**Folding GPS camera quadcopter: product brief**

**Who needs it and why**
- Hobby flyers want an aerial camera that goes in a jacket pocket or small bag.
- We build it for a consumer electronics brand that sells through retail chains. It reopens the price every year and accepts no loss of function in return.

**Volume and price**
- 100,000 a year.
- Ex-works aim: 50 US dollars, battery included.

**Size and mass**
- Folded, with blades and battery fitted: within 160 x 105 x 80 mm, the recess of the carrying case.
- Flying mass below 250 g, the registration threshold in many markets.

**Flight**
- 15 minutes' hover in calm air on one battery.
- Full lift at least 1.5 times the flying weight at nominal battery voltage.
- Holds its place by satellite outdoors, and without it indoors.
- Warns of obstacles ahead, behind, left and right.
- No payload beyond its own cameras.

**Camera**
- Live picture to a phone.
- The user points the view remotely, anywhere from level to straight down. This must also work while the drone stands on flat ground.

**Handling**
- Unfolds and folds by hand, without tools. It must not fold itself in flight.
- Battery changed without tools and charged outside the drone, from the 5 V micro-USB lead that the brand already packs.
- The user can replace a damaged blade with a small screwdriver.

**Environment**
- Indoors and dry weather outdoors, 0 to 40 °C.

**Open**
- Processes, suppliers and all internal layout.

The designer's answer:

**1. Fifteen minutes sets the rotors and the mass**

The brief's limit is 250 g, but hover power grows with mass to the power 1.5, so I budget 184 g (1.81 N). Each rotor then carries 0.45 N.

The rotors are 119 mm across. Ideal power is 0.45 N x 4.1 m/s of downwash = 1.85 W each, 7.4 W in all. If small blades and motors turn 30% of their input into this, they take 25 W. With an assumed average of 2 W for electronics that makes 27 W. Rotors of 90 mm would allow shorter arms, but need 119/90 = 1.32 times the motor power, which makes about 35 W in all.

**2. One cell, and thick copper**

Two cells in series would halve the currents, but need balancing and a step-up charger from 5 V. The price aim decides for one 3.7 V, 1,800 mAh cell. It must then give about 7.5 A in hover and 20 A at full throttle, for moments 29 A, hence 30 A blade contacts and short 18 AWG leads.

The motors are bought 1503 outrunners with direct drive, wound for 5,800 rpm per volt, which is 1.65 mN m per ampere.
- Hover takes an estimated 2.7 A in the winding: 4.4 mN m, of 6 rated.
- 0.83 N at 12,000 rpm takes an estimated 4.8 A: 7.9 mN m.
- A full cell gives 1.1 N. Scaled up, that is 10.5 mN m, just under the 11 mN m peak; the bridges hold the current to the motor's 7 A limit. Both full-throttle figures exceed the rated torque, so full throttle is for bursts only.

**3. Arms that fold in two storeys**

On one level, the folded arms would have to lie side by side, with each pod beside the other arm's hinge, which widens the folded drone. So the front hinges sit 21.4 mm above the rear ones, and the arms overlap in plan. The folded rear rotors reach 32.9 mm above the ground. The front hinge seats begin at 34.2 mm.

The front arms turn 118° rearward, the rear ones 117° forward. The rear arms must fold first, because the front legs sweep across their place.

**4. A hinge that passes three wires and holds against the motor**

Wires looped outside a hinge get pinched. Here they rise through a hollow 5.6 mm trunnion on the axis, so folding only twists them. An acetal retainer holds the trunnion, whose end reaches into a journal of the shell above, and a 5 mm stub runs in the jaw below.

The worst moment in flight is 1.1 N x 80.5 mm = 89 N mm. Across the eye, where a notch leaves 1.5 mm of one 1.9 mm wall, the walls give (1.9 + 1.5) x 6.8²/6 = 26 mm³: 3.4 MPa, little for ABS.

The edges of the body's window are the stops. A steel leaf presses the arm against them. A moulded plastic spring would creep, as it is loaded all the time. The leaf should hold about 0.036 N m, three times the motor's peak reaction of 0.011 N m.

**5. Blades that swing**

Each blade pivots 5 mm from the shaft and flies out straight. At 1.1 N the rotor turns at about 14,000 rpm, and a 0.58 g blade with its centre at 28.5 mm pulls 36 N. The shoulder screw takes this 1.5 mm above its boss: 54 N mm on an M2 core, about 160 MPa. Preload adds to this: whether C10C steel bears both must be worked out before release, or a harder steel taken. Folded, both blades lie along the arm.

**6. A camera head that carries its own servo**

A fixed camera can't be pointed. A servo in the side cheek doesn't fit: it is 13 mm long along its shaft, and the cheek is 6.2 mm deep inside. So the servo lies in the head, with its shaft keyed into the left cheek. The right cheek has a hollow pin, which is the second bearing and passes the leads.

Even 7 g at 5 mm off the axis needs only 0.3 mN m. The servo gives 10 mN m rated. The lowest corner swings on a 16.5 mm radius about an axis 20.2 mm above the ground, so 3.7 mm remain, or 1.7 mm when the hinge play lets the body sink.

**7. One receiver for four directions**

Four emitter and receiver pairs would work, but the price favours four infrared emitters fired in turn and one receiver. An infrared-clear prism on top collects echoes from all round and turns them down to it. A tube round the receiver keeps the emitters' stray light out. The lenses sit 64.8 mm above the ground, 10.5 mm over the highest point of the front rotors.

**8. Heat, sensors and leads**

- The video module lies in the nose under a finned heat sink, between slots in the chin and vents beside the turret.
- The flight board stands on four silicone grommets, which keep motor vibration off its inertial sensor. Foam shields the barometer from draughts and sunlight.
- GPS and compass lie under the rear deck, about 69 mm behind the supply leads. The rear motor wires pass about 15 mm from the module's middle, so the compass must be tested at full throttle. A camera looking down through the belly holds position indoors.
- Motor wires and supply leads are soldered, the motor wires under silicone. The other leads to the board have keyed plugs. The receiver's plug has five ways, so it can't enter the servo's three-way socket.

**9. A battery drawn by one pinch**

The pack stands 9.4 mm out of the tail. Squeezing it lifts a latch tongue and gives the grip to pull. Pads and runners centre the pack to 0.1 mm a side before the contacts meet.

**Making, at 100,000 a year**

- Shells, arms, covers, camera head, trim and battery case: injection-moulded ABS, mostly 1.2 mm walls with draft. The lower shell needs slides for its nose and front wall.
- Blades: moulded PA6, in two hands. Retainers: moulded acetal, the same on both faces, so one mould serves all four hinges.
- Turret lenses and prism: infrared-clear PC from polished moulds. Panes: die-cut PC.
- Leaves: stamped 301 spring steel. Blade screws: cold headed, to get a dry nylon locking patch on the thread.
- Boards: FR4.
- Bought: motors, servo, cell, cameras, radio and GPS modules, heat sink, switch, LEDs, contacts, grommets and standard screws.
- For the price, one lens, pane, leaf and lamp ring design serves every place.

**Assembly**

1. Screw each motor to its arm, lead the wires through the trunnion, and close the cover.
2. Glue the flow camera into the belly cover. Build the rear hinges on it: leaf, arm, retainer, screw.
3. Slide the battery plug into the lower shell and screw on the belly cover. Build the front hinges.
4. Close the camera head round camera and servo, then the cradle round the head, and screw it under the nose.
5. Cement in the headlights and grille.
6. Fit the modules and flight board, solder the motor wires and supply leads, and plug in the other leads.
7. Set the power button on its switch. Build up the upper shell with panels and turret, plug in the turret, and fix the shell with four screws from below.
8. Solder socket and cell to the pack board, lower them together into the battery tray, and weld on the lid.
9. Screw on the blades and slide in the battery.

Service: blades and battery come off from outside. With the battery out, four screws open the top. Changing an arm means unsoldering three wires, and for a rear arm taking off the belly cover too.

**Check against the brief**

Two changes required below aren't in the model yet: it still has the 1,800 mAh cell, and threadlocker on the blade screws.

- 15 minutes: **missed**. 6.66 Wh / 27 W = 14.8 minutes to an empty cell, about 12 with a fifth kept in reserve. 66 g remain below the mass limit for a larger cell, at the cost of a longer pack and more power. Before release the pack must take one of about 2,700 mAh: with some 22 g more, hover needs 25 x (206/184)^1.5 + 2 = 31.6 W, and 0.8 x 9.99 Wh / 31.6 W = 15.2 minutes, if the assumed 30% and 2 W hold. With the 3.7 W that the electronics can draw it is 14.4, so the hover power must be measured before the cell is chosen, which may have to be larger still. Its shape has to be worked out, as the carrying case leaves only 18 mm of length and the present section would need 31, so the battery tunnel must grow too; lift falls to about 1.6 times the weight.
- Mass below 250 g: met, 184 g, or about 206 g with the larger cell.
- Folded size: met with the present pack, 142 x 92 x 71 mm over blades, battery grip and prism.
- Lift: estimated at 4 x 0.83 / 1.81 = 1.8 times the weight at 3.7 V, but 1.64 with the larger cell, too near 1.5 for an estimate; to be tested at that weight, and if short, motors or blades must give more.
- Arms stay open: to be tested. Hinge play lets a rotor move about 2 mm either way until thrust takes it up.
- Folding by hand: met, at about 0.45 N on the motor, with the blades laid along the arms and the rear arms folded first.
- View from level to straight down, also on the ground: met, 90° with at least 1.7 mm clearance.
- Live picture, position hold and obstacle warning: equipment provided; to be tested.
- Battery change: met, 5 N on the pad frees the latch.
- Micro-USB charging: board and window provided; to be tested.
- Blade change: a cross-head driver does it, but not yet safely. The model's threadlocker has to be renewed, and if the user forgets it, a blade could fly off, so the blade screws must get a dry nylon locking patch instead. The patch holds less each time it is driven, so each spare blade must come with a new screw.
- 0 to 40 °C: to be tested. The flight board's sensors are the weak spot, at an estimated 74 °C of their 85 °C in 40 °C air. The heavier pack's extra hover power will warm them further, to about 40 + 34 x 31.6/27 = 80 °C, so the test must be flown with it; above 85 °C the board needs more vents.
- 50 dollars: not costed; the parts must be priced before release, and savings found for the yearly price round. The single cell, single receiver and shared pieces serve it.

design.py (build123d, millimetres) builds the pieces and their assembly, and ends with product, the parts list, where each made piece names the folder of its shop programs. Its other words: bodies: what moves as one, the first standing still; joins: how the copies of a body hold; joints: a tree, each at 0 in the pose drawn; after: joints that move first; holds_by: the pair that keeps a setting, or hand, or load; lifted: off the floor for this move; flexible: thin and springy; stops: copies that meet at the end of a range; cables: drawn only; order: each copy with the way it comes from, and how far; show: about six seconds of the product at work; comes_out: pulls right out; limbs: a latch, tab or flap that bends as part of its piece; yearly: how many are made in a year; spec: the ratings, loads, sizes and flows of such a product; drives: what moves each axis; tools: tool points with their payload; balances: it walks, flies, swims or balances. Part 1 of 3:

FILE: design.py
"""Folding GPS camera quadcopter. x is to its left, y to its tail, z up; it stands open on its legs."""

import math
from functools import cache

from build123d import *


# Mouldings
WALL = 1.2
DRAFT = 1.0
CORE_DRAFT = 0.6
PLAY = 0.2  # on the diameter of a moulded journal
CEMENT = 0.1  # on the diameter of a cemented peg
PEG_D = 2.0
LEAD_IN = 0.4

# Thread-forming screws of 1.4 mm and their bosses
PILOT_D = 1.1
CLEAR_D = 1.6
BOSS_D = 3.0
HEAD_ROOM_D = 3.0
HOLLOW_POST_D = 4.8
HOLLOW_POST_FLOOR = 1.7

# Body heights
BELLY_Z = 12
JAW_Z = 15  # seam of belly cover and lower shell
LUG_Z = 25  # the lugs are widest here
DECK_Z = 27.6  # roof of the battery tunnel
DECK_TOP = DECK_Z + WALL
SHOULDER_Z = 35.2
SHELF_Z = SHOULDER_Z + WALL
CHIN_Z = 37
SEAM_Z = 45  # seam of the two shells

# Body in plan, left half, from nose to tail
NOSE = (11, -78.3)
BROW = (27.4, -66)
WING = (29, -48)
SHOULDER = (29.5, -26.5)
WAIST = (18.8, -5)
HIP = (17.3, 47)
TAIL = (13.5, 50.6)
PLAN = [NOSE, BROW, WING, SHOULDER, WAIST, HIP, TAIL]
BELLY_HALF = 17.6
FRONT_Y = -47  # front wall, behind the camera
REAR_Y = 52.6
FRONT_CORNER = 2.5
CHIN_RAMP = (-50, -57)
GRILLE_SETBACK = 1.5
LAMP_SETBACK = 3.2
LUG = [(13, 24.6), (26.6, 31.1), (28.9, 34.4), (27, 50.4), (25, REAR_Y), (13, REAR_Y)]
LUG_ROOF = ((18, 30.8), (28.5, 26.6))  # x, z
LUG_LEAN = 25

# Upper shell: an arched spine with steep sides, between two flat wings
CROWN_Y, CROWN_Z, CROWN_R = -10.5, 55.6, 345
RIDGE_X = 11.3
SPINE_SLOPE = 42
NOSE_LIP = (NOSE[0], -78.2, 46.3)
NOSE_CREASE = (NOSE[0], -75.3, 49.5)
BROW_TOP = (*BROW, 47.2)
VALLEY_FRONT = (15, -46.5, 50.5)
VALLEY_REAR = (16.3, -9, 51)
WING_TOP = (*WING, 48.3)
SHOULDER_TOP = (*SHOULDER, 48.7)
WAIST_TOP = (*WAIST, 46.6)
TAIL_ROUND_Y, TAIL_R = 35, 30
TAIL_BEVEL = ((17.4, 45, 46.7), (RIDGE_X, 44.5, 50), (*TAIL, 45.4))
INLAY = 1.1
NOSE_PANEL = [(8.4, -77.6), (8.6, -75.3), (4.6, -51), (3.6, -50)]
NOSE_PEGS = [(0, -71), (0, -56)]
SIDE_PANEL = [(12.6, -0.5), (18.6, -4.5), (17, 43.8), (12.6, 41.5)]
SIDE_PEGS = [(15, 5), (14.2, 34)]
SIDE_PANEL_LINE_Y, SIDE_PANEL_SINK = 11, 0.5
VENT_PITCH, VENT_W, VENT_Y, VENT_SINK = 3.2, 2, -18.6, 0.3
VENT_X = [(13.6, 19.3), (13.6, 19), (13.6, 18.4), (15.8, 17.6)]
DECK_PANEL, DECK_SINK = (9.8, 0, 43.2, 3), 0.5  # half width, from y, to y, corner radius; its depth at the tail
DECK_SLIT = ((4.5, -9.3), (9.8, -4.2))
BUTTON_Y, BUTTON_D = -1, 5
BUTTON_FLANGE, BUTTON_LASH, BUTTON_SOCKET = 1, 0.6, 2
LOCATORS_Y = (12, 30)
TAIL_SCREW = (10.2, 44.8)
TAIL_POST_Z = 43

# Nose
GRILLE = [(11.5, 39.6), (11.5, 42.6), (9.3, 44.9)]  # x, z
GRILLE_T, GRILLE_FRAME, GRILLE_FRAME_H = 1.6, 1, 0.5
GRILLE_PEG = (5.5, 42.2)
GRILLE_GROOVES, GRILLE_PITCH = 3, 1.2
LAMP_X, LAMP_Y, LAMP_Z = 21, -70.5, 41.3  # back of the ring
LAMP_EYE_X, LAMP_EYE_R, DISH_R = 22.5, 5, 1.1
EYE_TIP = (11.8, 39.6, 44)  # x, lowest and highest z
RING_D, RING_BORE, RING_T = 7.3, 5, 1.2
LAMP_SPIGOT_D, LAMP_SPIGOT_L = 6, 7
LED_D, LED_FLANGE_D, LED_FLANGE_T = 3, 3.8, 1
LED_Y = LAMP_Y + 4.6

# Turret
TURRET_Y = -29
TURRET, TURRET_CORNER = [(10.9, -16.5), (13, -6), (13, 6), (10.9, 16.5)], 2.2
TURRET_BUMP = [(12.5, -6.5), (15.4, -3.5), (15.4, 3.5), (12.5, 6.5)]
TURRET_Z, TURRET_TOP, TURRET_CROWN_R, TURRET_BEVEL = 61.6, 69.1, 140, 0.7
TURRET_SHOULDER = ((12, 68.3), (15.4, 67.8))  # x, z
TURRET_LEAN, TURRET_ROOF = 3, 1.5  # degrees, both ways from the crease at the lenses
TURRET_NECK = [(6.5, -12), (8.8, -9.5), (8.8, 9.5), (6.5, 12)]
TURRET_PANEL, TURRET_PANEL_SINK = (11.5, 20), 0.5
TURRET_SCREW_X, TURRET_SCREW_Z = 5.2, 53.2  # 1.7 mm screws
TURRET_LEAD_Y, TURRET_PAD_PITCH = -7, 1.4
TURRET_SLOT = (10.4, 4)  # passes the lead's seven-way JST SH plug, 8 x 2.8
LENS_D, LENS_HEAD, LENS_RISE, LENS_Z = 4.6, 0.5, 0.2, 64.8
LENS_SHANK_D, LENS_SHANK_L = 3.6, 0.8
PRISM_D, PRISM_H = 5, 2  # the top boss looks out over the panel's rim
PRISM_SHANK_D, PRISM_GAP = 4, 0.3  # over the receiver
BAFFLE_D, BAFFLE_BORE = 8.2, 6.2
EMITTER_AXIS, EMITTER_REACH, SENSOR_H = 1, 2.4, 0.8  # the emitters' axis over the board, their domes ahead of their pads, the receiver's height
TURRET_BOARD, TURRET_BOARD_T = [(9, -14.7), (11, -5.2), (13.6, -2.7), (13.6, 2.7), (11, 5.2), (9, 14.7)], 0.8
TURRET_BOARD_TOP = LENS_Z - EMITTER_AXIS
TURRET_BOARD_Z = TURRET_BOARD_TOP - TURRET_BOARD_T
PRISM_Z = TURRET_TOP - TURRET_PANEL_SINK

# Arms. Each is built along +x from its hinge, z from the underside of its beam.
FRONT_HINGE, FRONT_MOTOR = (23, -31.5), (89, -77.6)
REAR_HINGE, REAR_MOTOR = (23, 36), (87, 77.6)
SWEEP = 31.5  # of an open beam from square
FRONT_FOLD, REAR_FOLD = 118, 117
BEAM_W, BEAM_H = 9.6, 11.8
BEAM_BACK_W, BEAM_EDGE_Z, BEAM_BLEND = 5.4, 10, 4
ROOT_BOTTOM, ROOT_TOP = 2.3, 9.1
END_PLAY = 0.1
FRONT_ARM_Z = SHELF_Z + END_PLAY - ROOT_BOTTOM
REAR_ARM_Z = JAW_Z + END_PLAY - ROOT_BOTTOM
ELBOW_X = 12
TOP_RAMP, BOTTOM_RAMP = (16.5, 21.5), (20.5, 23.5)
EYE_R = 4.7
ROOT_WALL, ROOT_END, ROOT_RUNOUT = 1.9, 24.5, 8  # so far the arm's walls are thick and of full depth, with the cover between them
TONGUE_GAP, PLUG_TOP = 0.05, 5  # round the cover's tongue, and the top of its plug in the eye
EYE_ROOM_R = EYE_R - ROOT_WALL
NOTCH_R, NOTCH_DEPTH, NOTCH_EDGE_R = 3.5, 0.42, 1.5
NOTCH_LEAD = 3.5  # degrees past each stop: the leaf's nose lies in the notch's hollow flank and presses the arm against the stop
NOTCH_RAMP = (0.6, 1)  # depth and height of the lead-in that pushes the leaf back as the arm goes in
NOTCH_X = EYE_R + NOTCH_R - NOTCH_DEPTH
TRUNNION_D, TRUNNION_L, TRUNNION_BORE = 5.6, 2.9, 3.4
STUB_D, STUB_L = 5, 2.3
POD_R, POD_BOTTOM, POD_TOP = 9.6, -1.1, 7.8
MOTOR_Z = 5.7  # floor of the motor's recess
COLLAR_TOP = 13.6
LEG_ANGLE = -24  # from the beam
LEG_TOP, LEG_TIP = (6, 13.2, 10), (9, 12.7, 6)  # inner radius, outer radius, width
LEG_KNEE_Z = 3.6
FOOT_TOP, FOOT_TIP = (6.4, 5.6), (4.6, 4.2)
COVER_SCREWS_X, POD_SCREW = (14, 46), (5, 60)

# Hinge seats: u outboard, v away from the body's middle, from the hinge
RETAINER_T, RETAINER_R = 1.4, 4.1
SEAT_H = ROOT_TOP - ROOT_BOTTOM + 2 * END_PLAY
RETAINER_POST, SHELL_POST = (-2.4, 7.9), (-0.3, 11.8)
JOURNAL_R, JOURNAL_BORE = 4, TRUNNION_D + 0.3
LEAF_T, LEAF_H, LEAF_V, LEAF_CORNER = 0.3, 6.8, (-6, 13.8), 0.3
LEAF_BEND, LEAF_BEND_R, LEAF_FLANK = 30, 1.7, 0.35  # its nose: angle and inner radius of the bends, straight between them
LEAF_FREE = 5  # degrees by which the crest is bent further than it sits: 8 N in the notch, 19 N and 720 MPa on the eye; the arm leaves its notch at 0.036 N m
LEAF_REST, LEAF_SLOT, LEAF_POST_H, KERB_H, SEAT_EDGE_U = 0.6, 0.6, 4.5, 2, -6.4
LEAF_MID_R, LEAF_NOSE_R = LEAF_BEND_R + LEAF_T / 2, LEAF_BEND_R + LEAF_T
LEAF_RISE = 2 * LEAF_MID_R * (1 - math.cos(math.radians(LEAF_BEND))) + LEAF_FLANK * math.sin(math.radians(LEAF_BEND))
LEAF_LEAN = math.tan(math.radians(DRAFT))  # with the eye's draft, so that the nose bears on its whole height
LEAF_CREST = NOTCH_X * math.cos(math.radians(NOTCH_LEAD)) - math.sqrt((NOTCH_R - LEAF_NOSE_R) ** 2 - (NOTCH_X * math.sin(math.radians(NOTCH_LEAD))) ** 2) - LEAF_NOSE_R
LEAF_BACK_U = (ROOT_BOTTOM - END_PLAY) * LEAF_LEAN - LEAF_CREST - LEAF_RISE - LEAF_T  # at its foot

# 1503 outrunner, z from its mounting face
BELL_D, BELL_BOTTOM, BELL_TOP, BELL_PLATE = 18, 2.5, 9.1, 1.2
STATOR_D, STACK, STACK_Z, TEETH, POLES = 15, 3, 3.1, 9, 12
SHAFT_D, BEARING_D, BEARING_W, TUBE_D = 1.5, 4, 2, 5.2
MOTOR_BASE_T, MOTOR_PCD, MOTOR_THREAD = 2, 10, 1.6
BLADE_PIVOT_R, BLADE_THREAD, BLADE_THREAD_L, THREAD_RELIEF = 5, 2, 3, 0.5
BLADE_BOSS_D, BLADE_BOSS_H = 3.4, 1.3  # tapped bosses on the bell, inside the blades' hubs
BLADE_BOSS_TOP = BELL_TOP + BLADE_BOSS_H
ROTOR_ANGLES = {"front left": 50.5, "front right": 122, "rear left": 124, "rear right": 49.5}

# Blades: along +x from the pivot; x, leading edge (y, z), trailing edge (y, z), thickness
HUB_D, HUB_H = 5.6, 4
BLADE = [(1.6, 1.8, 3.0, -1.8, 2.4, 1.4), (5, 3.8, 3.8, -3, 1.8, 1.3), (10, 5.5, 4.4, -5.5, 1.1, 1.15), (17, 5.9, 4.5, -8, 0.7, 1.05),
         (28, 5.3, 3.9, -8.4, 0.7, 0.95), (40, 4.2, 3.1, -7.1, 1, 0.85), (48, 3.1, 2.6, -5, 1.3, 0.8), (52, 2.4, 2.4, -3.3, 1.6, 0.75), (54.4, 1.1, 2.2, -1.5, 1.9, 0.7)]
BLADE_LEAD, BLADE_LAG = 131.7, 134.6
BLADE_EDGE, CAMBER = 0.55, 0.04  # blunt edges
SCREW_HEAD_D, SCREW_HEAD_H, SCREW_SHOULDER_D = 5.2, 1.1, 2.6
SCREW_SHOULDER_L = HUB_H + 2 * END_PLAY - BLADE_BOSS_H

# Camera, about its tilt axis
TILT_Y, TILT_Z, TILT = -67.4, 20.2, 90
HEAD = [(6.8, -12.8), (10.6, -9.2), (10.6, 9.2), (6.8, 12.8)]  # x, z
HEAD_FRONT, HEAD_BACK, HEAD_BEVEL, HEAD_WALL = -11, 8, 1.9, 1.1
BEZEL = [(5, -11.1), (8, -8.2), (8, 8.2), (5, 11.1)]
BEZEL_W, BEZEL_T, PANE_T = 1.2, 1.2, 0.8
BEZEL_PEG = (7.2, 1.1)  # x, diameter
HEAD_RIB, HEAD_RIB_Y = [(5.5, 12.2), (5.9, 13.4), (6.7, 13.4), (7.1, 12)], -8.6  # x, z; its front
PANE_GAP, PANE_CORNER = 0.1, 0.8
LENS_OFFSET = 5.5
HEAD_SCREWS, HEAD_SCREW_FLOOR = [(7.3, -7.2), (-7.3, 7.2)], 1.4
CHEEK_X, CHEEK_R, CHEEK_REAR, CHEEK_HEEL = (11, 18.4), 9.7, (-6.5, 8), 3.5
CHEEK_HOLE = (14.2, 4.9, 3.8)  # x, z, diameter
CRADLE_PLATE_Z = (-6.4, 12.5)
CRADLE_TAB = (4, -2.5, 4, 2)  # x, z, width, height
LEAD_WINDOW = (7.8, 14.2, -2.8, 1.6)  # x and z; passes the plugs of the servo (4 x 2.8) and the camera (5 x 1.8)
CAMERA_PIN_D, CAMERA_PIN_BORE = 5.4, 3.2
SERVO = (13, 8, 14.5)  # along its shaft, thickness, length
SERVO_RIBS_Z = (1.2, 8)
SERVO_SHAFT_D, SERVO_FLATS, SERVO_SHAFT_L, SERVO_SHAFT_IN = 3.9, 3, 4.6, 4
CRUSH_RIB_R, CRUSH = 0.3, 0.1
CAMERA_MODULE = (8, 4, 5.5, 1.0)  # square, thickness, barrel diameter, barrel length
CAMERA_RIB, CAMERA_RIB_PLAY = (1.1, 7, 3), 0.03  # thickness, length and height of the two ribs that hold the module level
FLOW_CAMERA_Y = -40.5

# Battery
TUNNEL_HALF = 16.5
PACK_HALF, PACK_Y, PACK_Z = 16, (-27, 62), (13.3, 27.3)
PACK_WALL, PACK_BEVEL, PACK_CORNER = 1.1, 0.8, 2.3
PACK_TAIL_HALF = 9.4  # its grip narrows behind the body
GUIDE_PLAY, GUIDES_Y, GUIDE_RAMP, RUNNER_X, MOUTH = 0.1, ((-25, -15), (15, 20)), 5, 7, (0.5, 1.6)  # mouth: depth and length of its chamfer
CELL, CELL_GAP, CELL_TAPE = (28, 62, 10), 3.5, (20, 40, 1)
CELL_TAB, CELL_TAB_Z, TAB_SLOT = (3, 0.3), 23.4, (4.2, 1)
PACK_BOARD, PACK_BOARD_GAP = (29.2, 11, 1.0), 4.2
CONTACT_X, CONTACT_Z, CONTACT = 3, 19, (0.8, 4)
BULKHEAD_Y = -29
PLUG = (12, 7)
USB_X, USB_WINDOW = 10.2, (4, 8.6)
CHARGE_LED_X, CHARGE_HOLE_D = 6.5, 1.2
LATCH_W, LATCH_T, LATCH_ROOT_Y, LATCH_RIB_H = 14, 2, 32.5, 1.5  # the tongue thins under the cell, is ribbed behind it, and lets go at 5 N on the pad
LATCH_BARB_W, LATCH_BARB_Y, LATCH_BARB = 10, 46.5, 1
LATCH_PAD_Y, LATCH_PAD_Z = (53.1, 59.7), 10.8
LATCH_LIFT = 4.5  # degrees
LATCH_LASH, LATCH_STOP = 0.3, 2.6  # behind the barb; over the pad
GRIP_RIBS, GRIP_PITCH, GRIP_RIB = 3, 2.1, (1, 0.4)  # width and height
BELLY_SCREW = (13.4, -35.5)

# Air inlets
INLET_W, INLET_PITCH = 1.6, 2.8
BELLY_INLETS = (8.5, -38.5, 2, 11)  # x, y, count, length
CHIN_INLETS = (0, -65, 6, 14)

# Boards and modules
BOARD, BOARD_Y, BOARD_Z = (30, 66, 1.0), -10, 38
BOARD_SCREWS = [(s * 11.8, y) for y in (-29, 19.8) for s in (1, -1)]
GROMMET_D, GROMMET_NECK_D, GROMMET_FLANGE = 4.4, 2.8, 1
SLEEVE_D, SLEEVE_BORE, SLEEVE_FLANGE = 2, 1.5, 0.3
BOARD_SCREW_L, BOARD_SCREW_FLANGE = 7, 0.4
PHASE_PAD_X, PHASE_PAD_PITCH, PHASE_PAD_Y, PHASE_WIRE_D = 12.8, 3.6, {True: -36.8, False: 11.6}, 0.8
BEAD_W, BEAD_H = 2.4, 1.6
BAROMETER, BAROMETER_FOAM = (9.6, 1.5), (7, 7, 4)
VIDEO, VIDEO_Y, VIDEO_Z = (26, 22, 0.8), -59.5, 40.2
VIDEO_SCREWS = [(11, VIDEO_Y), (-11, VIDEO_Y)]
VIDEO_CAN, VIDEO_CAN_Y = (14, 14, 1.8), -2.5
VIDEO_SOCKETS = {"front camera": (-7.5, 5.5), "flow camera": (0, 5.5), "board": (8, 7)}  # x and width, along its rear edge
SINK_H, SINK_BASE, SINK_FINS, SINK_FIN = 4, 1, 7, 0.7
GPS, GPS_Y, GPS_Z = (26, 18, 0.8), 33, 42
GPS_SCREWS = [(11, GPS_Y), (-11, GPS_Y)]
RECEIVER, RECEIVER_Y = (11, 16, 1), 33
DECK_WINDOW = (10.5, -35)  # half width, rear edge

# Power switch, to its data sheet
TACT_SWITCH_W = 6  # body, both ways
TACT_SWITCH_H = 9.5  # height of the button's top over the board
TACT_SWITCH_HB = 3.5  # height of the body over the board
TACT_SWITCH_BUTTON = 3.5  # button diameter
TACT_SWITCH_PY = 4.5  # terminals apart along y
TACT_SWITCH_LEG = 0.7  # terminal width
TACT_SWITCH_SPAN = 9  # width over the terminals
SWITCH_TRAVEL = 0.25

ACROSS = Plane.XZ  # sketches in x and z, extruded toward the nose
ALONG = Plane.YZ  # sketches in y and z, extruded to the left
SIDES = (1, -1)


def both(half):
    """A closed outline from its left half."""
    return [*half, *((-x, y) for x, y in reversed(half))]


def box(x0, x1, y0, y1):
    return [(x0, y0), (x1, y0), (x1, y1), (x0, y1)]


def octagon(x0, x1, y0, y1, corner):
    return [(x0 + corner, y0), (x1 - corner, y0), (x1, y0 + corner), (x1, y1 - corner), (x1 - corner, y1), (x0 + corner, y1), (x0, y1 - corner), (x0, y0 + corner)]


def turned(points, angle, to=(0, 0)):
    c, s = math.cos(math.radians(angle)), math.sin(math.radians(angle))
    return [(to[0] + c * x - s * y, to[1] + s * x + c * y) for x, y in points]


def inset(outline, by):
    """The outline with every side moved inward."""
    points = [Vector(*p) for p in outline]
    way = math.copysign(1, sum(a.cross(b).Z for a, b in zip(points, points[1:] + points[:1])))
    normals = [Vector(0, 0, way).cross(b - a).normalized() for a, b in zip(points, points[1:] + points[:1])]
    corners = [p + (m + n) * (by / (1 + m.dot(n))) for p, m, n in zip(points, normals[-1:] + normals[:-1], normals)]
    return [(p.X, p.Y) for p in corners]


def teardrop(centre, radius, lower, upper):
    """A circle drawn out along its tangents to two corners; they are named as seen with the circle on the left."""
    touches = []
    for (x, y), way in ((lower, -1), (upper, 1)):
        dx, dy = x - centre[0], y - centre[1]
        touches += turned([(radius, 0)], math.degrees(math.atan2(dy, dx) + way * math.acos(radius / math.hypot(dx, dy))), centre)
    away = (2 * Vector(centre) - Vector(lower) - Vector(upper)).normalized()
    with BuildSketch() as outline:
        with BuildLine():
            Polyline(touches[0], lower, upper, touches[1])
            ThreePointArc(touches[1], Vector(centre) + away * radius, touches[0])
        make_face()
    return outline.sketch


def rounded(outline, radius):
    with BuildSketch() as sketch:
        Polygon(*outline, align=None)
        fillet(vertices(), radius)
    return sketch.sketch


def prism(outline, start, end, slope=DRAFT, on=Plane.XY):
    """An outline (corners or a sketch), true at start, extruded to end and narrowing by slope on the way."""
    with BuildPart() as part:
        with BuildSketch(on.offset(start)):
            if isinstance(outline, list):
                Polygon(*outline, align=None)
            else:
                add(outline)
        extrude(amount=end - start)
        if slope:
            pull = on.z_dir * math.copysign(1, end - start)
            draft([f for f in part.faces() if abs(f.normal_at().dot(pull)) < 0.5], Plane(on.offset(start).origin, z_dir=pull), slope)
    return part.part


def pin(at, root, tip, d, slope=CORE_DRAFT, on=Plane.XY):
    """A boss or a core pin: d at its tip, wider at its root by the draft."""
    length = abs(tip - root)
    place = Plane(on.from_local_coords((*at, root)), x_dir=on.x_dir, z_dir=on.z_dir * math.copysign(1, tip - root))
    with BuildPart(place) as part:
        if slope:
            Cone(d / 2 + length * math.tan(math.radians(slope)), d / 2, length, align=(Align.CENTER, Align.CENTER, Align.MIN))
        else:
            Cylinder(d / 2, length, align=(Align.CENTER, Align.CENTER, Align.MIN))
    return part.part


def bar(profile, start, end, on=ALONG):
    return prism(profile, start, end, 0, on)


def paired(part):
    return [part, part.mirror(Plane.YZ)]


def facet(a, b, c, inside, depth=0):
    """The plane through three corners, facing away from a point inside, and sunk by depth."""
    a, b, c = Vector(a), Vector(b), Vector(c)
    normal = (b - a).cross(c - a).normalized()
    return Plane(a, z_dir=normal if normal.dot(a - Vector(inside)) > 0 else -normal).offset(-depth)


def faceted(blank, planes, mirrored=True):
    """The blank, less all that lies outside these planes and their mirror images."""
    with BuildPart() as part:
        add(blank)
        for plane in planes:
            split(bisect_by=plane, keep=Keep.BOTTOM)
            if mirrored and abs(plane.z_dir.X) > 1e-6:
                split(bisect_by=Plane((-plane.origin.X, plane.origin.Y, plane.origin.Z), z_dir=(-plane.z_dir.X, plane.z_dir.Y, plane.z_dir.Z)), keep=Keep.BOTTOM)
    return part.part


def upright(a, b, depth=0):
    """The vertical plane through two corners in plan, facing away from the body's middle."""
    return facet((*a, 0), (*b, 0), (*a, 1), (0, 0, 0), depth)


# Upper shell and its trim


def crown_z(y):
    return CROWN_Z - CROWN_R + math.sqrt(CROWN_R**2 - (y - CROWN_Y) ** 2)


def spine_z(x, y):
    return crown_z(y) - (x - RIDGE_X) * math.tan(math.radians(SPINE_SLOPE))


def arched(section):
    """A section (x, height above the crown) swept along the arch of the back."""
    axis = Axis((0, CROWN_Y, CROWN_Z - CROWN_R), (1, 0, 0))
    with BuildPart() as part:
        with BuildSketch(Plane((0, CROWN_Y, CROWN_Z), x_dir=(1, 0, 0), z_dir=(0, -1, 0))):
            Polygon(*section, align=None)
        revolve(axis=axis, revolution_arc=36)
    return part.part.rotate(axis, -18)


@cache
def back(depth=0):
    """All that lies under the arch, the bevel of the nose and the round of the tail."""
    crown = Vector(CROWN_Y, CROWN_Z - CROWN_R)
    along = lambda centre, radius, angle: centre + Vector(0, radius - depth).rotate(Axis.Z, -angle)
    blend = math.degrees(math.asin((TAIL_ROUND_Y - CROWN_Y) / CROWN_R))
    tail = along(crown, CROWN_R - TAIL_R + depth, blend)
    with BuildSketch() as profile:
        with BuildLine():
            arch = ThreePointArc(*(along(crown, CROWN_R, angle) for angle in (-18, 0, blend)))
            end = ThreePointArc(*(along(tail, TAIL_R, angle) for angle in (blend, 45, 90)))
            Polyline(end @ 1, ((end @ 1).X, 0), ((arch @ 0).X, 0), arch @ 0)
        make_face()
    return faceted(bar(profile.sketch, -60, 60), [facet(NOSE_LIP, NOSE_CREASE, (0, *NOSE_LIP[1:]), (0, 0, 30), depth)])


@cache
def beside_spine(depth=0):
    """All that lies outside the left slope of the spine."""
    run = 1 / math.tan(math.radians(SPINE_SLOPE))
    x = RIDGE_X - depth / math.sin(math.radians(SPINE_SLOPE))
    return arched([(x - 4 * run, 4), (x + 25 * run, -25), (70, -25), (70, 4)])


@cache
def canopy(depth=0):
    """The upper shell's outer body; with a depth, the body that lies so far under its skin."""
    core = (10, -30, 30)
    wing = faceted(prism(box(0, 45, -90, 10), 30, 62, 0), [
        facet(NOSE_CREASE, VALLEY_FRONT, WING_TOP, core, depth),
        facet(VALLEY_FRONT, VALLEY_REAR, WING_TOP, core, depth),
        facet(VALLEY_REAR, SHOULDER_TOP, WAIST_TOP, core, depth)], mirrored=False)
    with BuildPart() as part:
        add(faceted(prism(inset(both(PLAN), depth), SEAM_Z - depth, CROWN_Z + 2, 1.5), [facet(NOSE_LIP, NOSE_CREASE, BROW_TOP, core, depth), facet(*TAIL_BEVEL, core, depth)]))
        add(back(depth), mode=Mode.INTERSECT)
        add(paired(beside_spine(depth) - wing), mode=Mode.SUBTRACT)
    return part.part


def deck_outline(depth=0):
    half, y0, y1, corner = DECK_PANEL
    start = y0 - corner if depth >= 0 else (y0 + y1) / 2 - corner
    return rounded(inset(box(-half, half, start, y1), depth), corner - depth)


def deck_recess():
    """Deepest at the tail, it runs out toward the button."""
    _, y0, y1, _ = DECK_PANEL
    floor = back().rotate(Axis((0, y0, crown_z(y0)), (1, 0, 0)), -math.degrees(DECK_SINK / (y1 - y0)))
    return prism(deck_outline(), SEAM_Z, CROWN_Z + 1, 0) - floor


def turret_slot(z0, z1, y=0):
    width, length = TURRET_SLOT
    return prism(rounded(box(-width / 2, width / 2, y + TURRET_LEAD_Y - length / 2, y + TURRET_LEAD_Y + length / 2), 1), z0, z1, 0)


@cache
def canopy_room():
    """The inside of the upper shell, lower under the panels' recesses."""
    with BuildPart() as part:
        add(canopy(WALL))
        add(prism(inset(both(NOSE_PANEL), -WALL), SEAM_Z - 2, CROWN_Z, 0) - back(INLAY + 1), mode=Mode.SUBTRACT)
        add(prism(deck_outline(-WALL), SEAM_Z + 2, CROWN_Z, 0) - back(WALL + DECK_SINK - 0.2), mode=Mode.SUBTRACT)
        add(paired(prism(inset(SIDE_PANEL, -WALL), SEAM_Z - 2, CROWN_Z, 0) & beside_spine(SIDE_PANEL_SINK + INLAY)), mode=Mode.SUBTRACT)
    return part.part


def seat_point(hinge, at):
    """A point (u, v) of a left hinge seat, in plan."""
    return hinge[0] + at[0], hinge[1] + math.copysign(1, hinge[1]) * at[1]


def flank_x(y):
    """Half width of the seam behind the waist."""
    return WAIST[0] + (HIP[0] - WAIST[0]) * (y - WAIST[1]) / (HIP[1] - WAIST[1])


def lamp_notch():
    return faceted(bar(eye_outline(0.1), 55, 85, ACROSS), [-upright(NOSE, BROW, LAMP_SETBACK + 0.2)], mirrored=False)


def make_upper_shell():
    front_screw = seat_point(FRONT_HINGE, SHELL_POST)
    retainer_top = SHELF_Z + SEAT_H + RETAINER_T
    top_front, low_front, low_rear, top_rear = inset(SIDE_PANEL, -0.15)
    side_recess = [top_front, low_front, (low_front[0] + 1, low_front[1]), (low_rear[0] + 1, low_rear[1]), low_rear, top_rear]  # open to the flank
    vents = [box(x0, x1, VENT_Y - k * VENT_PITCH - VENT_W / 2, VENT_Y - k * VENT_PITCH + VENT_W / 2) for k, (x0, x1) in enumerate(VENT_X)]
    vent_recess = inset([vents[2][0], *vents[3][:2], *vents[0][2:]], -0.4)
    with BuildSketch() as slit:
        SlotCenterPoint((Vector(DECK_SLIT[0]) + Vector(DECK_SLIT[1])) / 2, DECK_SLIT[1], 1)
    with BuildPart() as inner:
        add(pin(front_screw, CROWN_Z, retainer_top, BOSS_D))
        add(trunnion_journal(FRONT_HINGE, SHELF_Z))
        add(pin(TAIL_SCREW, CROWN_Z, TAIL_POST_Z, BOSS_D))
        add(pin((TURRET_SCREW_X, TURRET_Y), CROWN_Z, TURRET_SCREW_Z, 4.4))
        for y in LOCATORS_Y:  # ribs that reach into the lower shell
            x = flank_x(y) - WALL - 0.25
            add(prism(box(x - 2, x, y - 0.45, y + 0.45), SEAM_Z - 1.5, CROWN_Z, -CORE_DRAFT))
            add(prism(box(x - 1, x + 1, y - 0.4, y + 0.4), SEAM_Z + 0.1, CROWN_Z, -CORE_DRAFT))
        add(canopy(WALL / 2) + prism(box(0, 40, -60, 50), TAIL_POST_Z - 1, SEAM_Z - 0.1, 0), mode=Mode.INTERSECT)
    with BuildPart() as shell:
        add(canopy())
        add(canopy_room(), mode=Mode.SUBTRACT)
        add(paired(inner.part))
        add(prism(inset(both(NOSE_PANEL), -0.15), SEAM_Z + 0.9, CROWN_Z, 0) - back(INLAY), mode=Mode.SUBTRACT)
        add(paired(prism(side_recess, SEAM_Z, CROWN_Z, 0) & beside_spine(SIDE_PANEL_SINK)), mode=Mode.SUBTRACT)
        add(deck_recess(), mode=Mode.SUBTRACT)
        add(paired(prism(slit.sketch, SEAM_Z, CROWN_Z + 1, 0)), mode=Mode.SUBTRACT)
        add(paired(prism(vent_recess, SEAM_Z + 2, CROWN_Z + 1, 0) - canopy(VENT_SINK)), mode=Mode.SUBTRACT)
        for vent in vents:
            add(paired(prism(vent, SEAM_Z + 2, CROWN_Z + 1, -CORE_DRAFT)), mode=Mode.SUBTRACT)
        add(paired(lamp_notch()), mode=Mode.SUBTRACT)
        add(pin((0, BUTTON_Y), CROWN_Z + 1, SEAM_Z, BUTTON_D + 0.3, 0), mode=Mode.SUBTRACT)
        add(turret_slot(SEAM_Z, CROWN_Z + 1, TURRET_Y), mode=Mode.SUBTRACT)
        add([pin(at, CROWN_Z, SEAM_Z, PEG_D + 0.1, 0) for at in NOSE_PEGS], mode=Mode.SUBTRACT)
        for hole in [*(pin(at, CROWN_Z, SEAM_Z + 0.3, PEG_D + 0.1, 0) for at in SIDE_PEGS),
                     pin((TURRET_SCREW_X, TURRET_Y), CROWN_Z + 1, TURRET_SCREW_Z, 1.9),
                     pin(front_screw, retainer_top, retainer_top + 3.4, PILOT_D, 0),
                     pin(TAIL_SCREW, TAIL_POST_Z, TAIL_POST_Z + 4.8, PILOT_D, 0)]:
            add(paired(hole), mode=Mode.SUBTRACT)
    return shell.part


def make_nose_panel():
    with BuildPart() as panel:
        add(prism(both(NOSE_PANEL), SEAM_Z + 1, CROWN_Z, 0) & back())
        add(back(INLAY), mode=Mode.SUBTRACT)
        add([pin(at, crown_z(at[1]) - INLAY / 2, crown_z(at[1]) - INLAY - 1.8, PEG_D, 0) for at in NOSE_PEGS])
    return panel.part


def make_left_side_panel():
    with BuildSketch() as lines:
        Polygon(*box(10, 20, SIDE_PANEL_LINE_Y - 0.25, SIDE_PANEL_LINE_Y + 0.25), align=None)
        Polygon(*box(13.7, 14.1, 1.5, SIDE_PANEL_LINE_Y), align=None)
    with BuildPart() as panel:
        add(prism(SIDE_PANEL, SEAM_Z, CROWN_Z + 2, 0) & beside_spine(SIDE_PANEL_SINK) & back(0.2))
        add(beside_spine(SIDE_PANEL_SINK - INLAY), mode=Mode.SUBTRACT)
        add(prism(lines.sketch, SEAM_Z, CROWN_Z + 2, 0) & beside_spine(SIDE_PANEL_SINK - INLAY + 0.15), mode=Mode.SUBTRACT)
        for x, y in SIDE_PEGS:
            z = spine_z(x, y)
            add(pin((x, y), z + 3, z - 2.6, PEG_D, 0) - beside_spine())
    return panel.part


def make_right_side_panel():
    with BuildPart() as panel:
        add(make_left_side_panel())
        mirror(about=Plane.YZ, mode=Mode.REPLACE)
    return panel.part


BUTTON_H = crown_z(BUTTON_Y) - BOARD_Z - BOARD[2] - TACT_SWITCH_H
BUTTON_FLANGE_Z = BUTTON_H - WALL - BUTTON_LASH - BUTTON_FLANGE


def make_power_button():
    """Sits over the switch's plunger; its flange keeps it in, and stays clear of the roof."""
    with BuildPart() as button:
        add(pin((0, 0), BUTTON_FLANGE_Z, -BUTTON_SOCKET, TACT_SWITCH_BUTTON + 2.2))
        add(pin((0, 0), BUTTON_FLANGE_Z, BUTTON_FLANGE_Z + BUTTON_FLANGE, BUTTON_D + 2.4, 0))
        add(pin((0, 0), BUTTON_FLANGE_Z, BUTTON_H, BUTTON_D, 0))
        chamfer(button.edges().group_by(Axis.Z)[-1], 0.3)
        add(button_room(), mode=Mode.SUBTRACT)
    return button.part


def button_room():
    return pin((0, 0), -BUTTON_SOCKET, 0, TACT_SWITCH_BUTTON + PLAY) + pin((0, 0), 0, BUTTON_H - WALL, TACT_SWITCH_BUTTON - 1)


# Nose


def make_grille():
    face = -NOSE[1] - GRILLE_SETBACK
    with BuildPart() as grille:
        add(bar(both(GRILLE), face, face + GRILLE_T, ACROSS))
        with BuildSketch(ACROSS.offset(face + GRILLE_T)):
            with Locations((0, GRILLE_PEG[1])), GridLocations(0, GRILLE_PITCH, 1, GRILLE_GROOVES):
                Rectangle(30, GRILLE_PITCH / 2)
            Polygon(*inset(both(GRILLE), GRILLE_FRAME), align=None, mode=Mode.INTERSECT)
        extrude(amount=-0.4, mode=Mode.SUBTRACT)
        with BuildSketch(ACROSS.offset(face + GRILLE_T)):
            Polygon(*both(GRILLE), align=None)
            Polygon(*inset(both(GRILLE), GRILLE_FRAME), align=None, mode=Mode.SUBTRACT)
        extrude(amount=GRILLE_FRAME_H)
        add(paired(pin(GRILLE_PEG, face, face - 2.4, PEG_D - CEMENT, 0, ACROSS)))
        chamfer(grille.edges().group_by(Axis.Y)[-1], 0.3)
    return grille.part


def eye_outline(gap=0):
    x, z0, z1 = EYE_TIP
    return teardrop((LAMP_EYE_X, LAMP_Z), LAMP_EYE_R + gap, (x - gap, z1 + gap), (x - gap, z0 - gap))


def make_left_headlight():
    """A dished eye on the corner of the nose, round a tube that holds the LED."""
    axis, seat = (LAMP_X, LAMP_Z), -LAMP_Y
    wall = upright(NOSE, BROW, LAMP_SETBACK)
    with BuildPart() as dish:
        add(faceted(bar(eye_outline(-1.3), seat - 12, seat + 10, ACROSS), [-wall.offset(1.5)], mirrored=False))
        fillet(dish.faces().filter_by(wall)[0].edges(), DISH_R)
    with BuildPart() as lamp:
        add(faceted(prism(eye_outline(), seat - 10, seat + 10, CORE_DRAFT, ACROSS), [upright(NOSE, BROW, 0.5), -wall], mirrored=False))
        add(dish.part, mode=Mode.SUBTRACT)
        add(faceted(pin(axis, seat - 8, seat, RING_D - 0.5, DRAFT, ACROSS), [-wall], mirrored=False))
        add(pin(axis, seat, seat + 8, RING_D + 0.2, 0, ACROSS), mode=Mode.SUBTRACT)
        add(pin(axis, seat, seat + RING_T, RING_BORE - CEMENT, 0, ACROSS))
        add(pin(axis, seat - 0.5, seat - LAMP_SPIGOT_L, LAMP_SPIGOT_D - CEMENT, 0, ACROSS))
        chamfer(lamp.edges().filter_by(GeomType.CIRCLE).group_by(Axis.Y)[-1], 0.3)
        add(pin(axis, seat - LAMP_SPIGOT_L, seat + RING_T, LED_D + 0.1, 0, ACROSS), mode=Mode.SUBTRACT)
        add(pin(axis, seat - LAMP_SPIGOT_L, -LED_Y + LED_FLANGE_T, LED_FLANGE_D + 0.15, CORE_DRAFT, ACROSS), mode=Mode.SUBTRACT)
        add(pin(axis, seat + RING_T, seat, LED_D + 0.1, 25, ACROSS), mode=Mode.SUBTRACT)  # reflector
    return lamp.part


def make_right_headlight():
    with BuildPart() as lamp:
        add(make_left_headlight())
        mirror(about=Plane.YZ, mode=Mode.REPLACE)
    return lamp.part


def make_lamp_ring():
    with BuildPart() as ring:
        with BuildSketch():
            Circle(RING_D / 2)
            Circle(RING_BORE / 2, mode=Mode.SUBTRACT)
        extrude(amount=RING_T)
        chamfer(ring.edges().group_by(Axis.Z)[-1].sort_by(SortBy.LENGTH)[-1], 0.15)
    return ring.part


# Turret, about its own middle in plan


TURRET_TUCK = (LENS_Z - TURRET_Z) * math.tan(math.radians(TURRET_LEAN))  # of the cap's rim under its crease


def turret_block(depth=0):
    with BuildSketch() as block:
        Polygon(*inset(both(TURRET), depth), align=None)
        ends = vertices().group_by(Axis.Y)
        fillet(ends[0] + ends[-1], TURRET_CORNER - depth)
    return block.sketch


def turret_outline(depth=0):
    with BuildSketch() as outline:
        add(turret_block(depth))
        Polygon(*inset(both(TURRET_BUMP), depth), align=None)
    return outline.sketch


def turret_crown(depth=0):
    """All that lies under the cap's arched top."""
    return pin((0, TURRET_TOP - TURRET_CROWN_R), -20, 20, 2 * (TURRET_CROWN_R - depth), 0, ALONG)


def turret_shoulder(depth=0):
    (x0, z0), (x1, z1) = TURRET_SHOULDER
    return facet((x0, 0, z0), (x0, 1, z0), (x1, 0, z1), (0, 0, TURRET_Z), depth)


def turret_body():
    """A crowned block, widest at its lenses, with a bump on each side whose shoulder is notched into its top."""
    (x0, _), (_, z) = TURRET_SHOULDER
    notch = faceted(prism([(x0 + 0.5, -3.8), (x0 + 5, -8.3), (x0 + 5, 8.3), (x0 + 0.5, 3.8)], z, TURRET_TOP + 1, -45), [-turret_shoulder()], mirrored=False)
    with BuildPart() as part:
        add(prism(turret_block(), LENS_Z, TURRET_TOP + 1, TURRET_LEAN) & turret_crown())
        chamfer(part.faces().sort_by(Axis.Z)[-1].edges(), TURRET_BEVEL)
        add(faceted(prism(both(TURRET_BUMP), LENS_Z, TURRET_TOP - TURRET_BEVEL, TURRET_LEAN), [turret_shoulder()]))
        add(paired(notch), mode=Mode.SUBTRACT)
        add(prism(turret_outline(), LENS_Z, TURRET_Z, TURRET_LEAN))
    return part.part


@cache
def turret_room():
    return faceted(prism(turret_outline(WALL + TURRET_TUCK), TURRET_Z, TURRET_TOP, DRAFT) & turret_crown(TURRET_ROOF), [turret_shoulder(WALL)])


def turret_windows():
    """The planes of the four lenses' seats, each facing out."""
    x, y = TURRET_BUMP[1][0] - LENS_HEAD, TURRET[-1][1] - LENS_HEAD
    return [*(Plane((0, s * y, LENS_Z), z_dir=(0, s, 0)) for s in (-1, 1)), *(Plane((s * x, 0, LENS_Z), z_dir=(s, 0, 0)) for s in SIDES)]


def lens_hole(window, reach=1):
    """Takes a lens flush with the wall; with a reach, the pin that forms it."""
    return pin((0, 0), 0, reach, LENS_D + CEMENT, 0, window) + pin((0, 0), 0, -WALL, LENS_SHANK_D + CEMENT, 0, window)


def make_turret_cap():
    """Its tube stands on the board round the receiver, and shuts the emitters' light out."""
    width, length = TURRET_PANEL
    roof = TURRET_TOP - TURRET_ROOF
    with BuildPart() as cap:
        add(turret_body())
        add(turret_room(), mode=Mode.SUBTRACT)
        add(prism(rounded(box(-width / 2, width / 2, -length / 2, length / 2), 1.5), roof, TURRET_TOP + 1, 0) - turret_crown(TURRET_PANEL_SINK), mode=Mode.SUBTRACT)
        add(pin((0, 0), roof + 0.3, TURRET_BOARD_TOP, BAFFLE_D))
        add(paired(pin((TURRET_SCREW_X, 0), roof + 0.3, TURRET_BOARD_TOP, 3.5)))
        add(pin((0, 0), TURRET_BOARD_TOP, roof - 0.1, BAFFLE_BORE), mode=Mode.SUBTRACT)
        add(paired(pin((TURRET_SCREW_X, 0), TURRET_BOARD_TOP, roof - 0.1, 1.35, 0)), mode=Mode.SUBTRACT)
        add(pin((0, 0), TURRET_TOP, roof - 1, PRISM_SHANK_D + CEMENT, 0), mode=Mode.SUBTRACT)
        add([lens_hole(window) for window in turret_windows()], mode=Mode.SUBTRACT)
    return cap.part


def make_turret_base():
    under = TURRET_Z - WALL
    with BuildPart() as base:
        add(prism(turret_outline(TURRET_TUCK), TURRET_Z, under, 30))
        add(prism(both(TURRET_NECK), under, SEAM_Z + 8, 2))
        add(prism(inset(both(TURRET_NECK), WALL), under, SEAM_Z + 7, -DRAFT) & prism(inset(both(TURRET_NECK), WALL + 0.1), SEAM_Z + 7, under, DRAFT), mode=Mode.SUBTRACT)
        add(paired(pin((TURRET_SCREW_X + 0.4, 0), under, SEAM_Z + 8, 4.8)))
        add(back().translate((0, -TURRET_Y, 0)), mode=Mode.SUBTRACT)
        add(paired(pin((TURRET_SCREW_X, 0), TURRET_Z, TURRET_BOARD_Z, 3.8, 0)))
        for s in SIDES:  # lips that locate the cap
            y = s * (TURRET[-1][1] - WALL - TURRET_TUCK - 0.15)
            add(paired(prism(box(4, 8, y - s, y), TURRET_Z, TURRET_Z + 0.8, 0)))
        add(paired(pin((TURRET_SCREW_X, 0), SEAM_Z + 8, TURRET_BOARD_Z, 1.9)), mode=Mode.SUBTRACT)
        add(turret_slot(under - 0.1, TURRET_Z), mode=Mode.SUBTRACT)
    return base.part


def make_turret_lens():
    with BuildPart() as lens:
        with BuildSketch(Plane.XZ):
            with BuildLine():
                crown, rim = (0, LENS_HEAD + LENS_RISE), (LENS_D / 2, LENS_HEAD)
                Polyline(crown, (0, -LENS_SHANK_L), (LENS_SHANK_D / 2, -LENS_SHANK_L), (LENS_SHANK_D / 2, 0), (LENS_D / 2, 0), rim)
                TangentArc(crown, rim, tangent=(1, 0))
            make_face()
        revolve(axis=Axis.Z)
    return lens.part


def make_turret_prism():
    """Echoes from all round enter its side; the polished 45 degree pit reflects them totally, down its shank to the receiver."""
    with BuildPart() as guide:
        add(pin((0, 0), 0, PRISM_H, PRISM_D - 0.1, DRAFT))
        fillet(guide.edges().group_by(Axis.Z)[-1], 0.2)
        length = PRISM_Z - TURRET_BOARD_TOP - SENSOR_H - PRISM_GAP
        add(pin((0, 0), 0, -length, PRISM_SHANK_D - 0.08))
        add(pin((0, 0), PRISM_H, 0.1, 0.2, 45), mode=Mode.SUBTRACT)
    return guide.part


# Arms


def motor_place(front):
    """The motor's centre in the arm's own frame. A front left or rear right arm has its beam on the -y side of its hinge."""
    hinge, motor = (FRONT_HINGE, FRONT_MOTOR) if front else (REAR_HINGE, REAR_MOTOR)
    return turned([(motor[0] - hinge[0], -abs(motor[1] - hinge[1]))], SWEEP)[0]


def root_outline(front):
    """Corners of the root, from the tangent on the eye to the elbow: the side that leads in opening, then the other."""
    _, y = motor_place(front)
    sides = []
    for s in (-1, 1):
        elbow = (ELBOW_X, y + s * BEAM_W / 2)
        angle = math.atan2(elbow[1], elbow[0]) + s * math.acos(EYE_R / math.hypot(*elbow))
        sides.append([(EYE_R * math.cos(angle), EYE_R * math.sin(angle)), elbow])
    return sides


def leg_outline(front, size, depth=0):
    inner, outer, width = size
    return turned(inset(octagon(inner, outer, -width / 2, width / 2, 1.0), depth) if not depth else box(inner + depth, outer - depth, depth - width / 2, width / 2 - depth), LEG_ANGLE, motor_place(front))


def notch_angles(front):
    """Where the eye has the notches for the open and the folded arm."""
    opened = 180 + SWEEP
    return opened + NOTCH_LEAD, opened - (FRONT_FOLD if front else REAR_FOLD) - NOTCH_LEAD


def notch_ramp(front):
    depth, height = NOTCH_RAMP
    return pin(turned([(NOTCH_X, 0)], notch_angles(front)[0])[0], ROOT_BOTTOM, ROOT_BOTTOM + height, 2 * NOTCH_R, math.degrees(math.atan2(depth, height)))

def root_room(front, gap=0):
    """In plan, the hollow between the root's thick walls; with a gap, the cover's tongue."""
    _, y = motor_place(front)
    radius, half = EYE_ROOM_R - gap, BEAM_W / 2 - ROOT_WALL - gap
    with BuildSketch() as room:
        eye = turned([(0, radius - 0.05), (0, 0.05 - radius)], math.degrees(math.atan2(y, ELBOW_X)))
        Polygon(*eye, (ELBOW_X + 0.4, y - half), (ROOT_END + 0.5, y - half), (ROOT_END + 0.5, y + half), (ELBOW_X - 0.3, y + half), align=None)
        Circle(radius)
    return room.sketch


def arm_plan(front, depth=0):
    """The arm seen from above; with a depth, its inside."""
    x, y = motor_place(front)
    (a, b), (d, c) = root_outline(front)
    flare = [(x - 12.5, BEAM_W / 2), (x - 6.5, 7.2)]
    beam = [a, b, *((u, y - v) for u, v in flare), *((u, y + v) for u, v in reversed(flare)), c, d]
    with BuildSketch() as plan:
        if depth:
            side = [(ROOT_END, BEAM_W / 2 - ROOT_WALL), (ROOT_END + ROOT_RUNOUT, BEAM_W / 2 - depth), (x, BEAM_W / 2 - depth)]
            add(root_room(front))
            Polygon(*((u, y - v) for u, v in side), *((u, y + v) for u, v in reversed(side)), align=None)
        else:
            Polygon(*beam, align=None)
            Circle(EYE_R)
            for angle in notch_angles(front):
                with PolarLocations(NOTCH_X, 1, angle):
                    Circle(NOTCH_R, mode=Mode.SUBTRACT)
                ridden, idle = plan.vertices(Select.LAST).sort_by_distance(turned([(EYE_R, 0)], sum(notch_angles(front)) / 2)[0])
                fillet(ridden, NOTCH_EDGE_R)
                fillet(idle, 0.5)
        with Locations((x, y)):
            Circle(POD_R - depth)
        if front:
            Polygon(*leg_outline(front, (4, *LEG_TOP[1:]), depth), align=None)
    return plan.sketch


def under_arm(lift):
    """All that lies under the arm's stepped underside, lifted by so much."""
    x0, x1 = BOTTOM_RAMP
    lead = 0.4 * lift
    return bar([(-60, -70), (150, -70), (150, lift), (x1 + lead, lift), (x0 + lead, ROOT_BOTTOM + lift), (-60, ROOT_BOTTOM + lift)], -70, 70, ACROSS)


def under_rim(gap=0):
    """All that lies under the arm's rim, which is its underside at the root and lies on the cover beyond."""
    x0, x1 = BOTTOM_RAMP
    end = ROOT_END + gap
    return bar([(-60, -70), (150, -70), (150, WALL), (end + 0.3, WALL), (end, 0), (x1, 0), (x0, ROOT_BOTTOM), (-60, ROOT_BOTTOM)], -70, 70, ACROSS)


def leg_shoulder(depth=0):
    """The slope from the pod's top to a front leg's knee."""
    x, y = motor_place(True)
    corners = turned([(POD_R + 0.3, 0), (POD_R + 0.3, 1), (LEG_TOP[1], 0)], LEG_ANGLE, (x, y))
    return facet(*((*p, z) for p, z in zip(corners, (POD_TOP, POD_TOP, LEG_KNEE_Z))), (x, y, 0), depth)


def over_arm(front, depth=0):
    """All that lies above the arm's back and the two chamfers that blend into it."""
    x, y = motor_place(front)
    lead = 0.3 * depth
    top = [(-10, ROOT_TOP), (TOP_RAMP[0] + lead, ROOT_TOP), (TOP_RAMP[1] + lead, BEAM_H), (x - 14 - lead, BEAM_H), (x - 10.6 - lead, POD_TOP), (x + 20, POD_TOP)]
    high, low = BEAM_H - 1.3 * depth, BEAM_EDGE_Z - 1.3 * depth
    with BuildSketch() as edges:
        Polygon(*((y + v, z) for v, z in both([(BEAM_BACK_W / 2, high), (BEAM_W / 2, low), (BEAM_W / 2, 19)])), align=None)
        fillet(vertices().group_by(Axis.Y)[1], BEAM_BLEND - depth)
    with BuildPart() as part:
        add(bar([*((u, z - depth) for u, z in top), (x + 20, 20), (-10, 20)], -30, 30, ACROSS))
        add(bar(edges.sketch, TOP_RAMP[0] + 0.1, x - 10.8))
    return part.part


@cache
def arm_room(front):
    x, y = motor_place(front)
    with BuildPart() as room:
        add(prism(arm_plan(front, WALL), 0, BEAM_H, CORE_DRAFT))
        add(over_arm(front, WALL), mode=Mode.SUBTRACT)
        add(pin((x, y), BEAM_H, MOTOR_Z - WALL, 2 * POD_R, DRAFT), mode=Mode.SUBTRACT)
        add(prism(box(x, x + 20, y - 20, y + 20), MOTOR_Z - WALL, BEAM_H, 0), mode=Mode.SUBTRACT)
        if front:
            split(bisect_by=leg_shoulder(WALL), keep=Keep.BOTTOM)
    return room.part


def cover_screws(front):
    """Place and underside of each screw of the arm's cover."""
    x, y = motor_place(front)
    return [((COVER_SCREWS_X[0], y), ROOT_BOTTOM), ((COVER_SCREWS_X[1], y), 0), (turned([(POD_SCREW[0], 0)], POD_SCREW[1], (x, y))[0], POD_BOTTOM)]


def motor_holes(at):
    return [turned([(MOTOR_PCD / 2, 0)], angle, at)[0] for angle in (0, 120, 240)]


@cache
def arm(front):
    x, y = motor_place(front)
    with BuildPart() as collar:  # shields the motor's leads
        add(pin((x, y), POD_TOP - 0.3, COLLAR_TOP, BELL_D + 2.6, 6))
        add(bar([(y - 5.3, POD_TOP - 0.3), (y + 5.3, POD_TOP - 0.3), (y + 3.2, COLLAR_TOP), (y - 3.2, COLLAR_TOP)], x - 13, x), mode=Mode.INTERSECT)
    with BuildPart() as part:
        add(prism(arm_plan(front), 0, BEAM_H + 1, DRAFT))
        add(over_arm(front), mode=Mode.SUBTRACT)
        if front:
            split(bisect_by=leg_shoulder(), keep=Keep.BOTTOM)
        add(collar.part)
        add([under_rim(), notch_ramp(front)], mode=Mode.SUBTRACT)
        add(arm_room(front), mode=Mode.SUBTRACT)
        add(pin((x, y), COLLAR_TOP + 1, POD_TOP, BELL_D + 0.7, DRAFT), mode=Mode.SUBTRACT)
        add(pin((x, y), POD_TOP, MOTOR_Z, 2 * (POD_R - WALL) - 0.4, DRAFT), mode=Mode.SUBTRACT)
        add(pin((0, 0), ROOT_TOP, ROOT_TOP + TRUNNION_L, TRUNNION_D, 0))
        chamfer(part.edges().filter_by(GeomType.CIRCLE).filter_by(lambda e: abs(e.radius - TRUNNION_D / 2) < 1e-6).sort_by(Axis.Z)[-1], 0.3)
        add(pin((0, 0), ROOT_TOP + TRUNNION_L, ROOT_TOP - 2, TRUNNION_BORE - 0.1), mode=Mode.SUBTRACT)
        for (at, z), roof in zip(cover_screws(front), (ROOT_TOP, BEAM_H, MOTOR_Z)):
            add(pin(at, roof - WALL / 2, z + 2.3, BOSS_D))
            add(pin(at, z + 2.3, z + 5.8, PILOT_D, 0), mode=Mode.SUBTRACT)
        add([pin(at, MOTOR_Z, MOTOR_Z - WALL, MOTOR_THREAD + 0.2, 0) for at in motor_holes((x, y))], mode=Mode.SUBTRACT)
        add(pin((x, y), MOTOR_Z, MOTOR_Z - WALL, 4, 0), mode=Mode.SUBTRACT)  # clears the shaft's end
        add(prism(octagon(x - 7.4, x - 4.2, y - 1.9, y + 1.9, 0.6), MOTOR_Z, MOTOR_Z - WALL, 0), mode=Mode.SUBTRACT)  # way for the leads
    return part.part


def leg_channel(reach=0):
    """The hollow of a front leg, open toward the body; with a reach, the slide that forms it."""
    x, y = motor_place(True)
    facing = Plane((x, y, 0), x_dir=(*turned([(0, 1)], LEG_ANGLE)[0], 0), z_dir=(*turned([(1, 0)], LEG_ANGLE)[0], 0))
    top, tip = POD_BOTTOM - 1.3, -FRONT_ARM_Z + WALL + 0.2
    outline = both([(LEG_TIP[2] / 2 - WALL, tip), (LEG_TOP[2] / 2 - WALL - 0.1, top)])
    with BuildPart() as channel:
        add(prism(outline, LEG_TOP[0] - 0.5, LEG_TIP[1] - WALL + 0.1, DRAFT, facing))
        if reach:
            add(bar(outline, LEG_TOP[0] - 0.5, -reach, facing))
    return channel.part


def foot_section(size, depth=0):
    x, y = motor_place(False)
    return octagon(x - size[0] / 2 + depth, x + size[0] / 2 - depth, y - size[1] / 2 + depth, y + size[1] / 2 - depth, 1 - 0.55 * depth)


def tapered(top, top_z, tip, tip_z):
    with BuildPart() as part:
        for outline, z in ((top, top_z), (tip, tip_z)):
            with BuildSketch(Plane.XY.offset(z)):
                Polygon(*outline, align=None)
        loft(ruled=True)
    return part.part


@cache
def cover_room(front):
    """The dish under the motor, and the hollow of a rear foot."""
    x, y = motor_place(front)
    with BuildPart() as room:
        add(pin((x, y), WALL + 1, POD_BOTTOM + WALL, 2 * (POD_R - WALL), 0))
        if front:
            add(prism(leg_outline(front, (4, *LEG_TOP[1:]), WALL), WALL + 1, POD_BOTTOM + WALL, 0))
        else:
            add(tapered(foot_section(FOOT_TOP, 1.1), POD_BOTTOM + WALL, foot_section(FOOT_TIP, 1.1), WALL - REAR_ARM_Z))
    return room.part


@cache
def arm_cover(front):
    x, y = motor_place(front)
    with BuildPart() as cover:
        add(prism(arm_plan(front), 0, WALL, 0) & under_rim(0.1))
        add(prism(root_room(front, TONGUE_GAP), 0, ROOT_BOTTOM + WALL + 1, 0) & under_arm(WALL))
        add(under_arm(0), mode=Mode.SUBTRACT)
        for s in SIDES:
            add(bar([(y + s * (BEAM_W / 2 - 0.5), 0), (y + s * BEAM_W / 2, 0.5), (y + s * BEAM_W / 2, 0)], ROOT_END, x - 12.5), mode=Mode.SUBTRACT)
        add(pin((x, y), 0, POD_BOTTOM, 2 * POD_R - 0.8, 15))
        if front:
            add(prism(leg_outline(front, LEG_TOP), 0, POD_BOTTOM, 0))
            add(tapered(leg_outline(front, LEG_TOP), POD_BOTTOM, leg_outline(front, LEG_TIP), -FRONT_ARM_Z))
            add(leg_channel(), mode=Mode.SUBTRACT)
        else:
            add(tapered(foot_section(FOOT_TOP), POD_BOTTOM, foot_section(FOOT_TIP), -REAR_ARM_Z))
        chamfer(cover.edges().group_by(Axis.Z)[0], 0.4)
        add(cover_room(front), mode=Mode.SUBTRACT)
        add(pin((0, 0), ROOT_BOTTOM, ROOT_BOTTOM - STUB_L, STUB_D, 0))
        chamfer(cover.edges().filter_by(GeomType.CIRCLE).filter_by(lambda e: abs(e.radius - STUB_D / 2) < 1e-6).sort_by(Axis.Z)[0], LEAD_IN)
        add(pin((0, 0), ROOT_BOTTOM + WALL, PLUG_TOP, 2 * (EYE_ROOM_R - TONGUE_GAP) - 0.1, 0))  # carries the stub's load into the eye
        chamfer(cover.edges().group_by(Axis.Z)[-1], 0.3)
        add(pin((0, 0), PLUG_TOP, ROOT_BOTTOM - 0.6, STUB_D - 2.6, DRAFT), mode=Mode.SUBTRACT)
        for (at, z), d in zip(cover_screws(front), (BEAM_W - 2 * ROOT_WALL - 0.4, BEAM_W - 2 * WALL - 0.3, HOLLOW_POST_D)):
            add(pin(at, z + WALL / 2, z + 2.3, d, 0))
            add([pin(at, z, z + 1.3, HEAD_ROOM_D, 0), pin(at, z, z + 2.3, CLEAR_D, 0)], mode=Mode.SUBTRACT)
    return cover.part


def copied(part, other_hand=False):
    with BuildPart() as piece:
        add(part)
        if other_hand:
            mirror(about=Plane.XZ, mode=Mode.REPLACE)
    return piece.part


def make_front_left_arm():
    return copied(arm(True))


def make_front_right_arm():
    return copied(arm(True), other_hand=True)


def make_rear_right_arm():
    return copied(arm(False))


def make_rear_left_arm():
    return copied(arm(False), other_hand=True)


def make_front_left_cover():
    return copied(arm_cover(True))


def make_front_right_cover():
    return copied(arm_cover(True), other_hand=True)


def make_rear_right_cover():
    return copied(arm_cover(False))


def make_rear_left_cover():
    return copied(arm_cover(False), other_hand=True)


# Hinges


LEAF_END_V = (LEAF_V[0] - 0.1, LEAF_V[1] + 0.1)  # the ends of its slots
LEAF_POST_V = LEAF_END_V[0] - 0.9
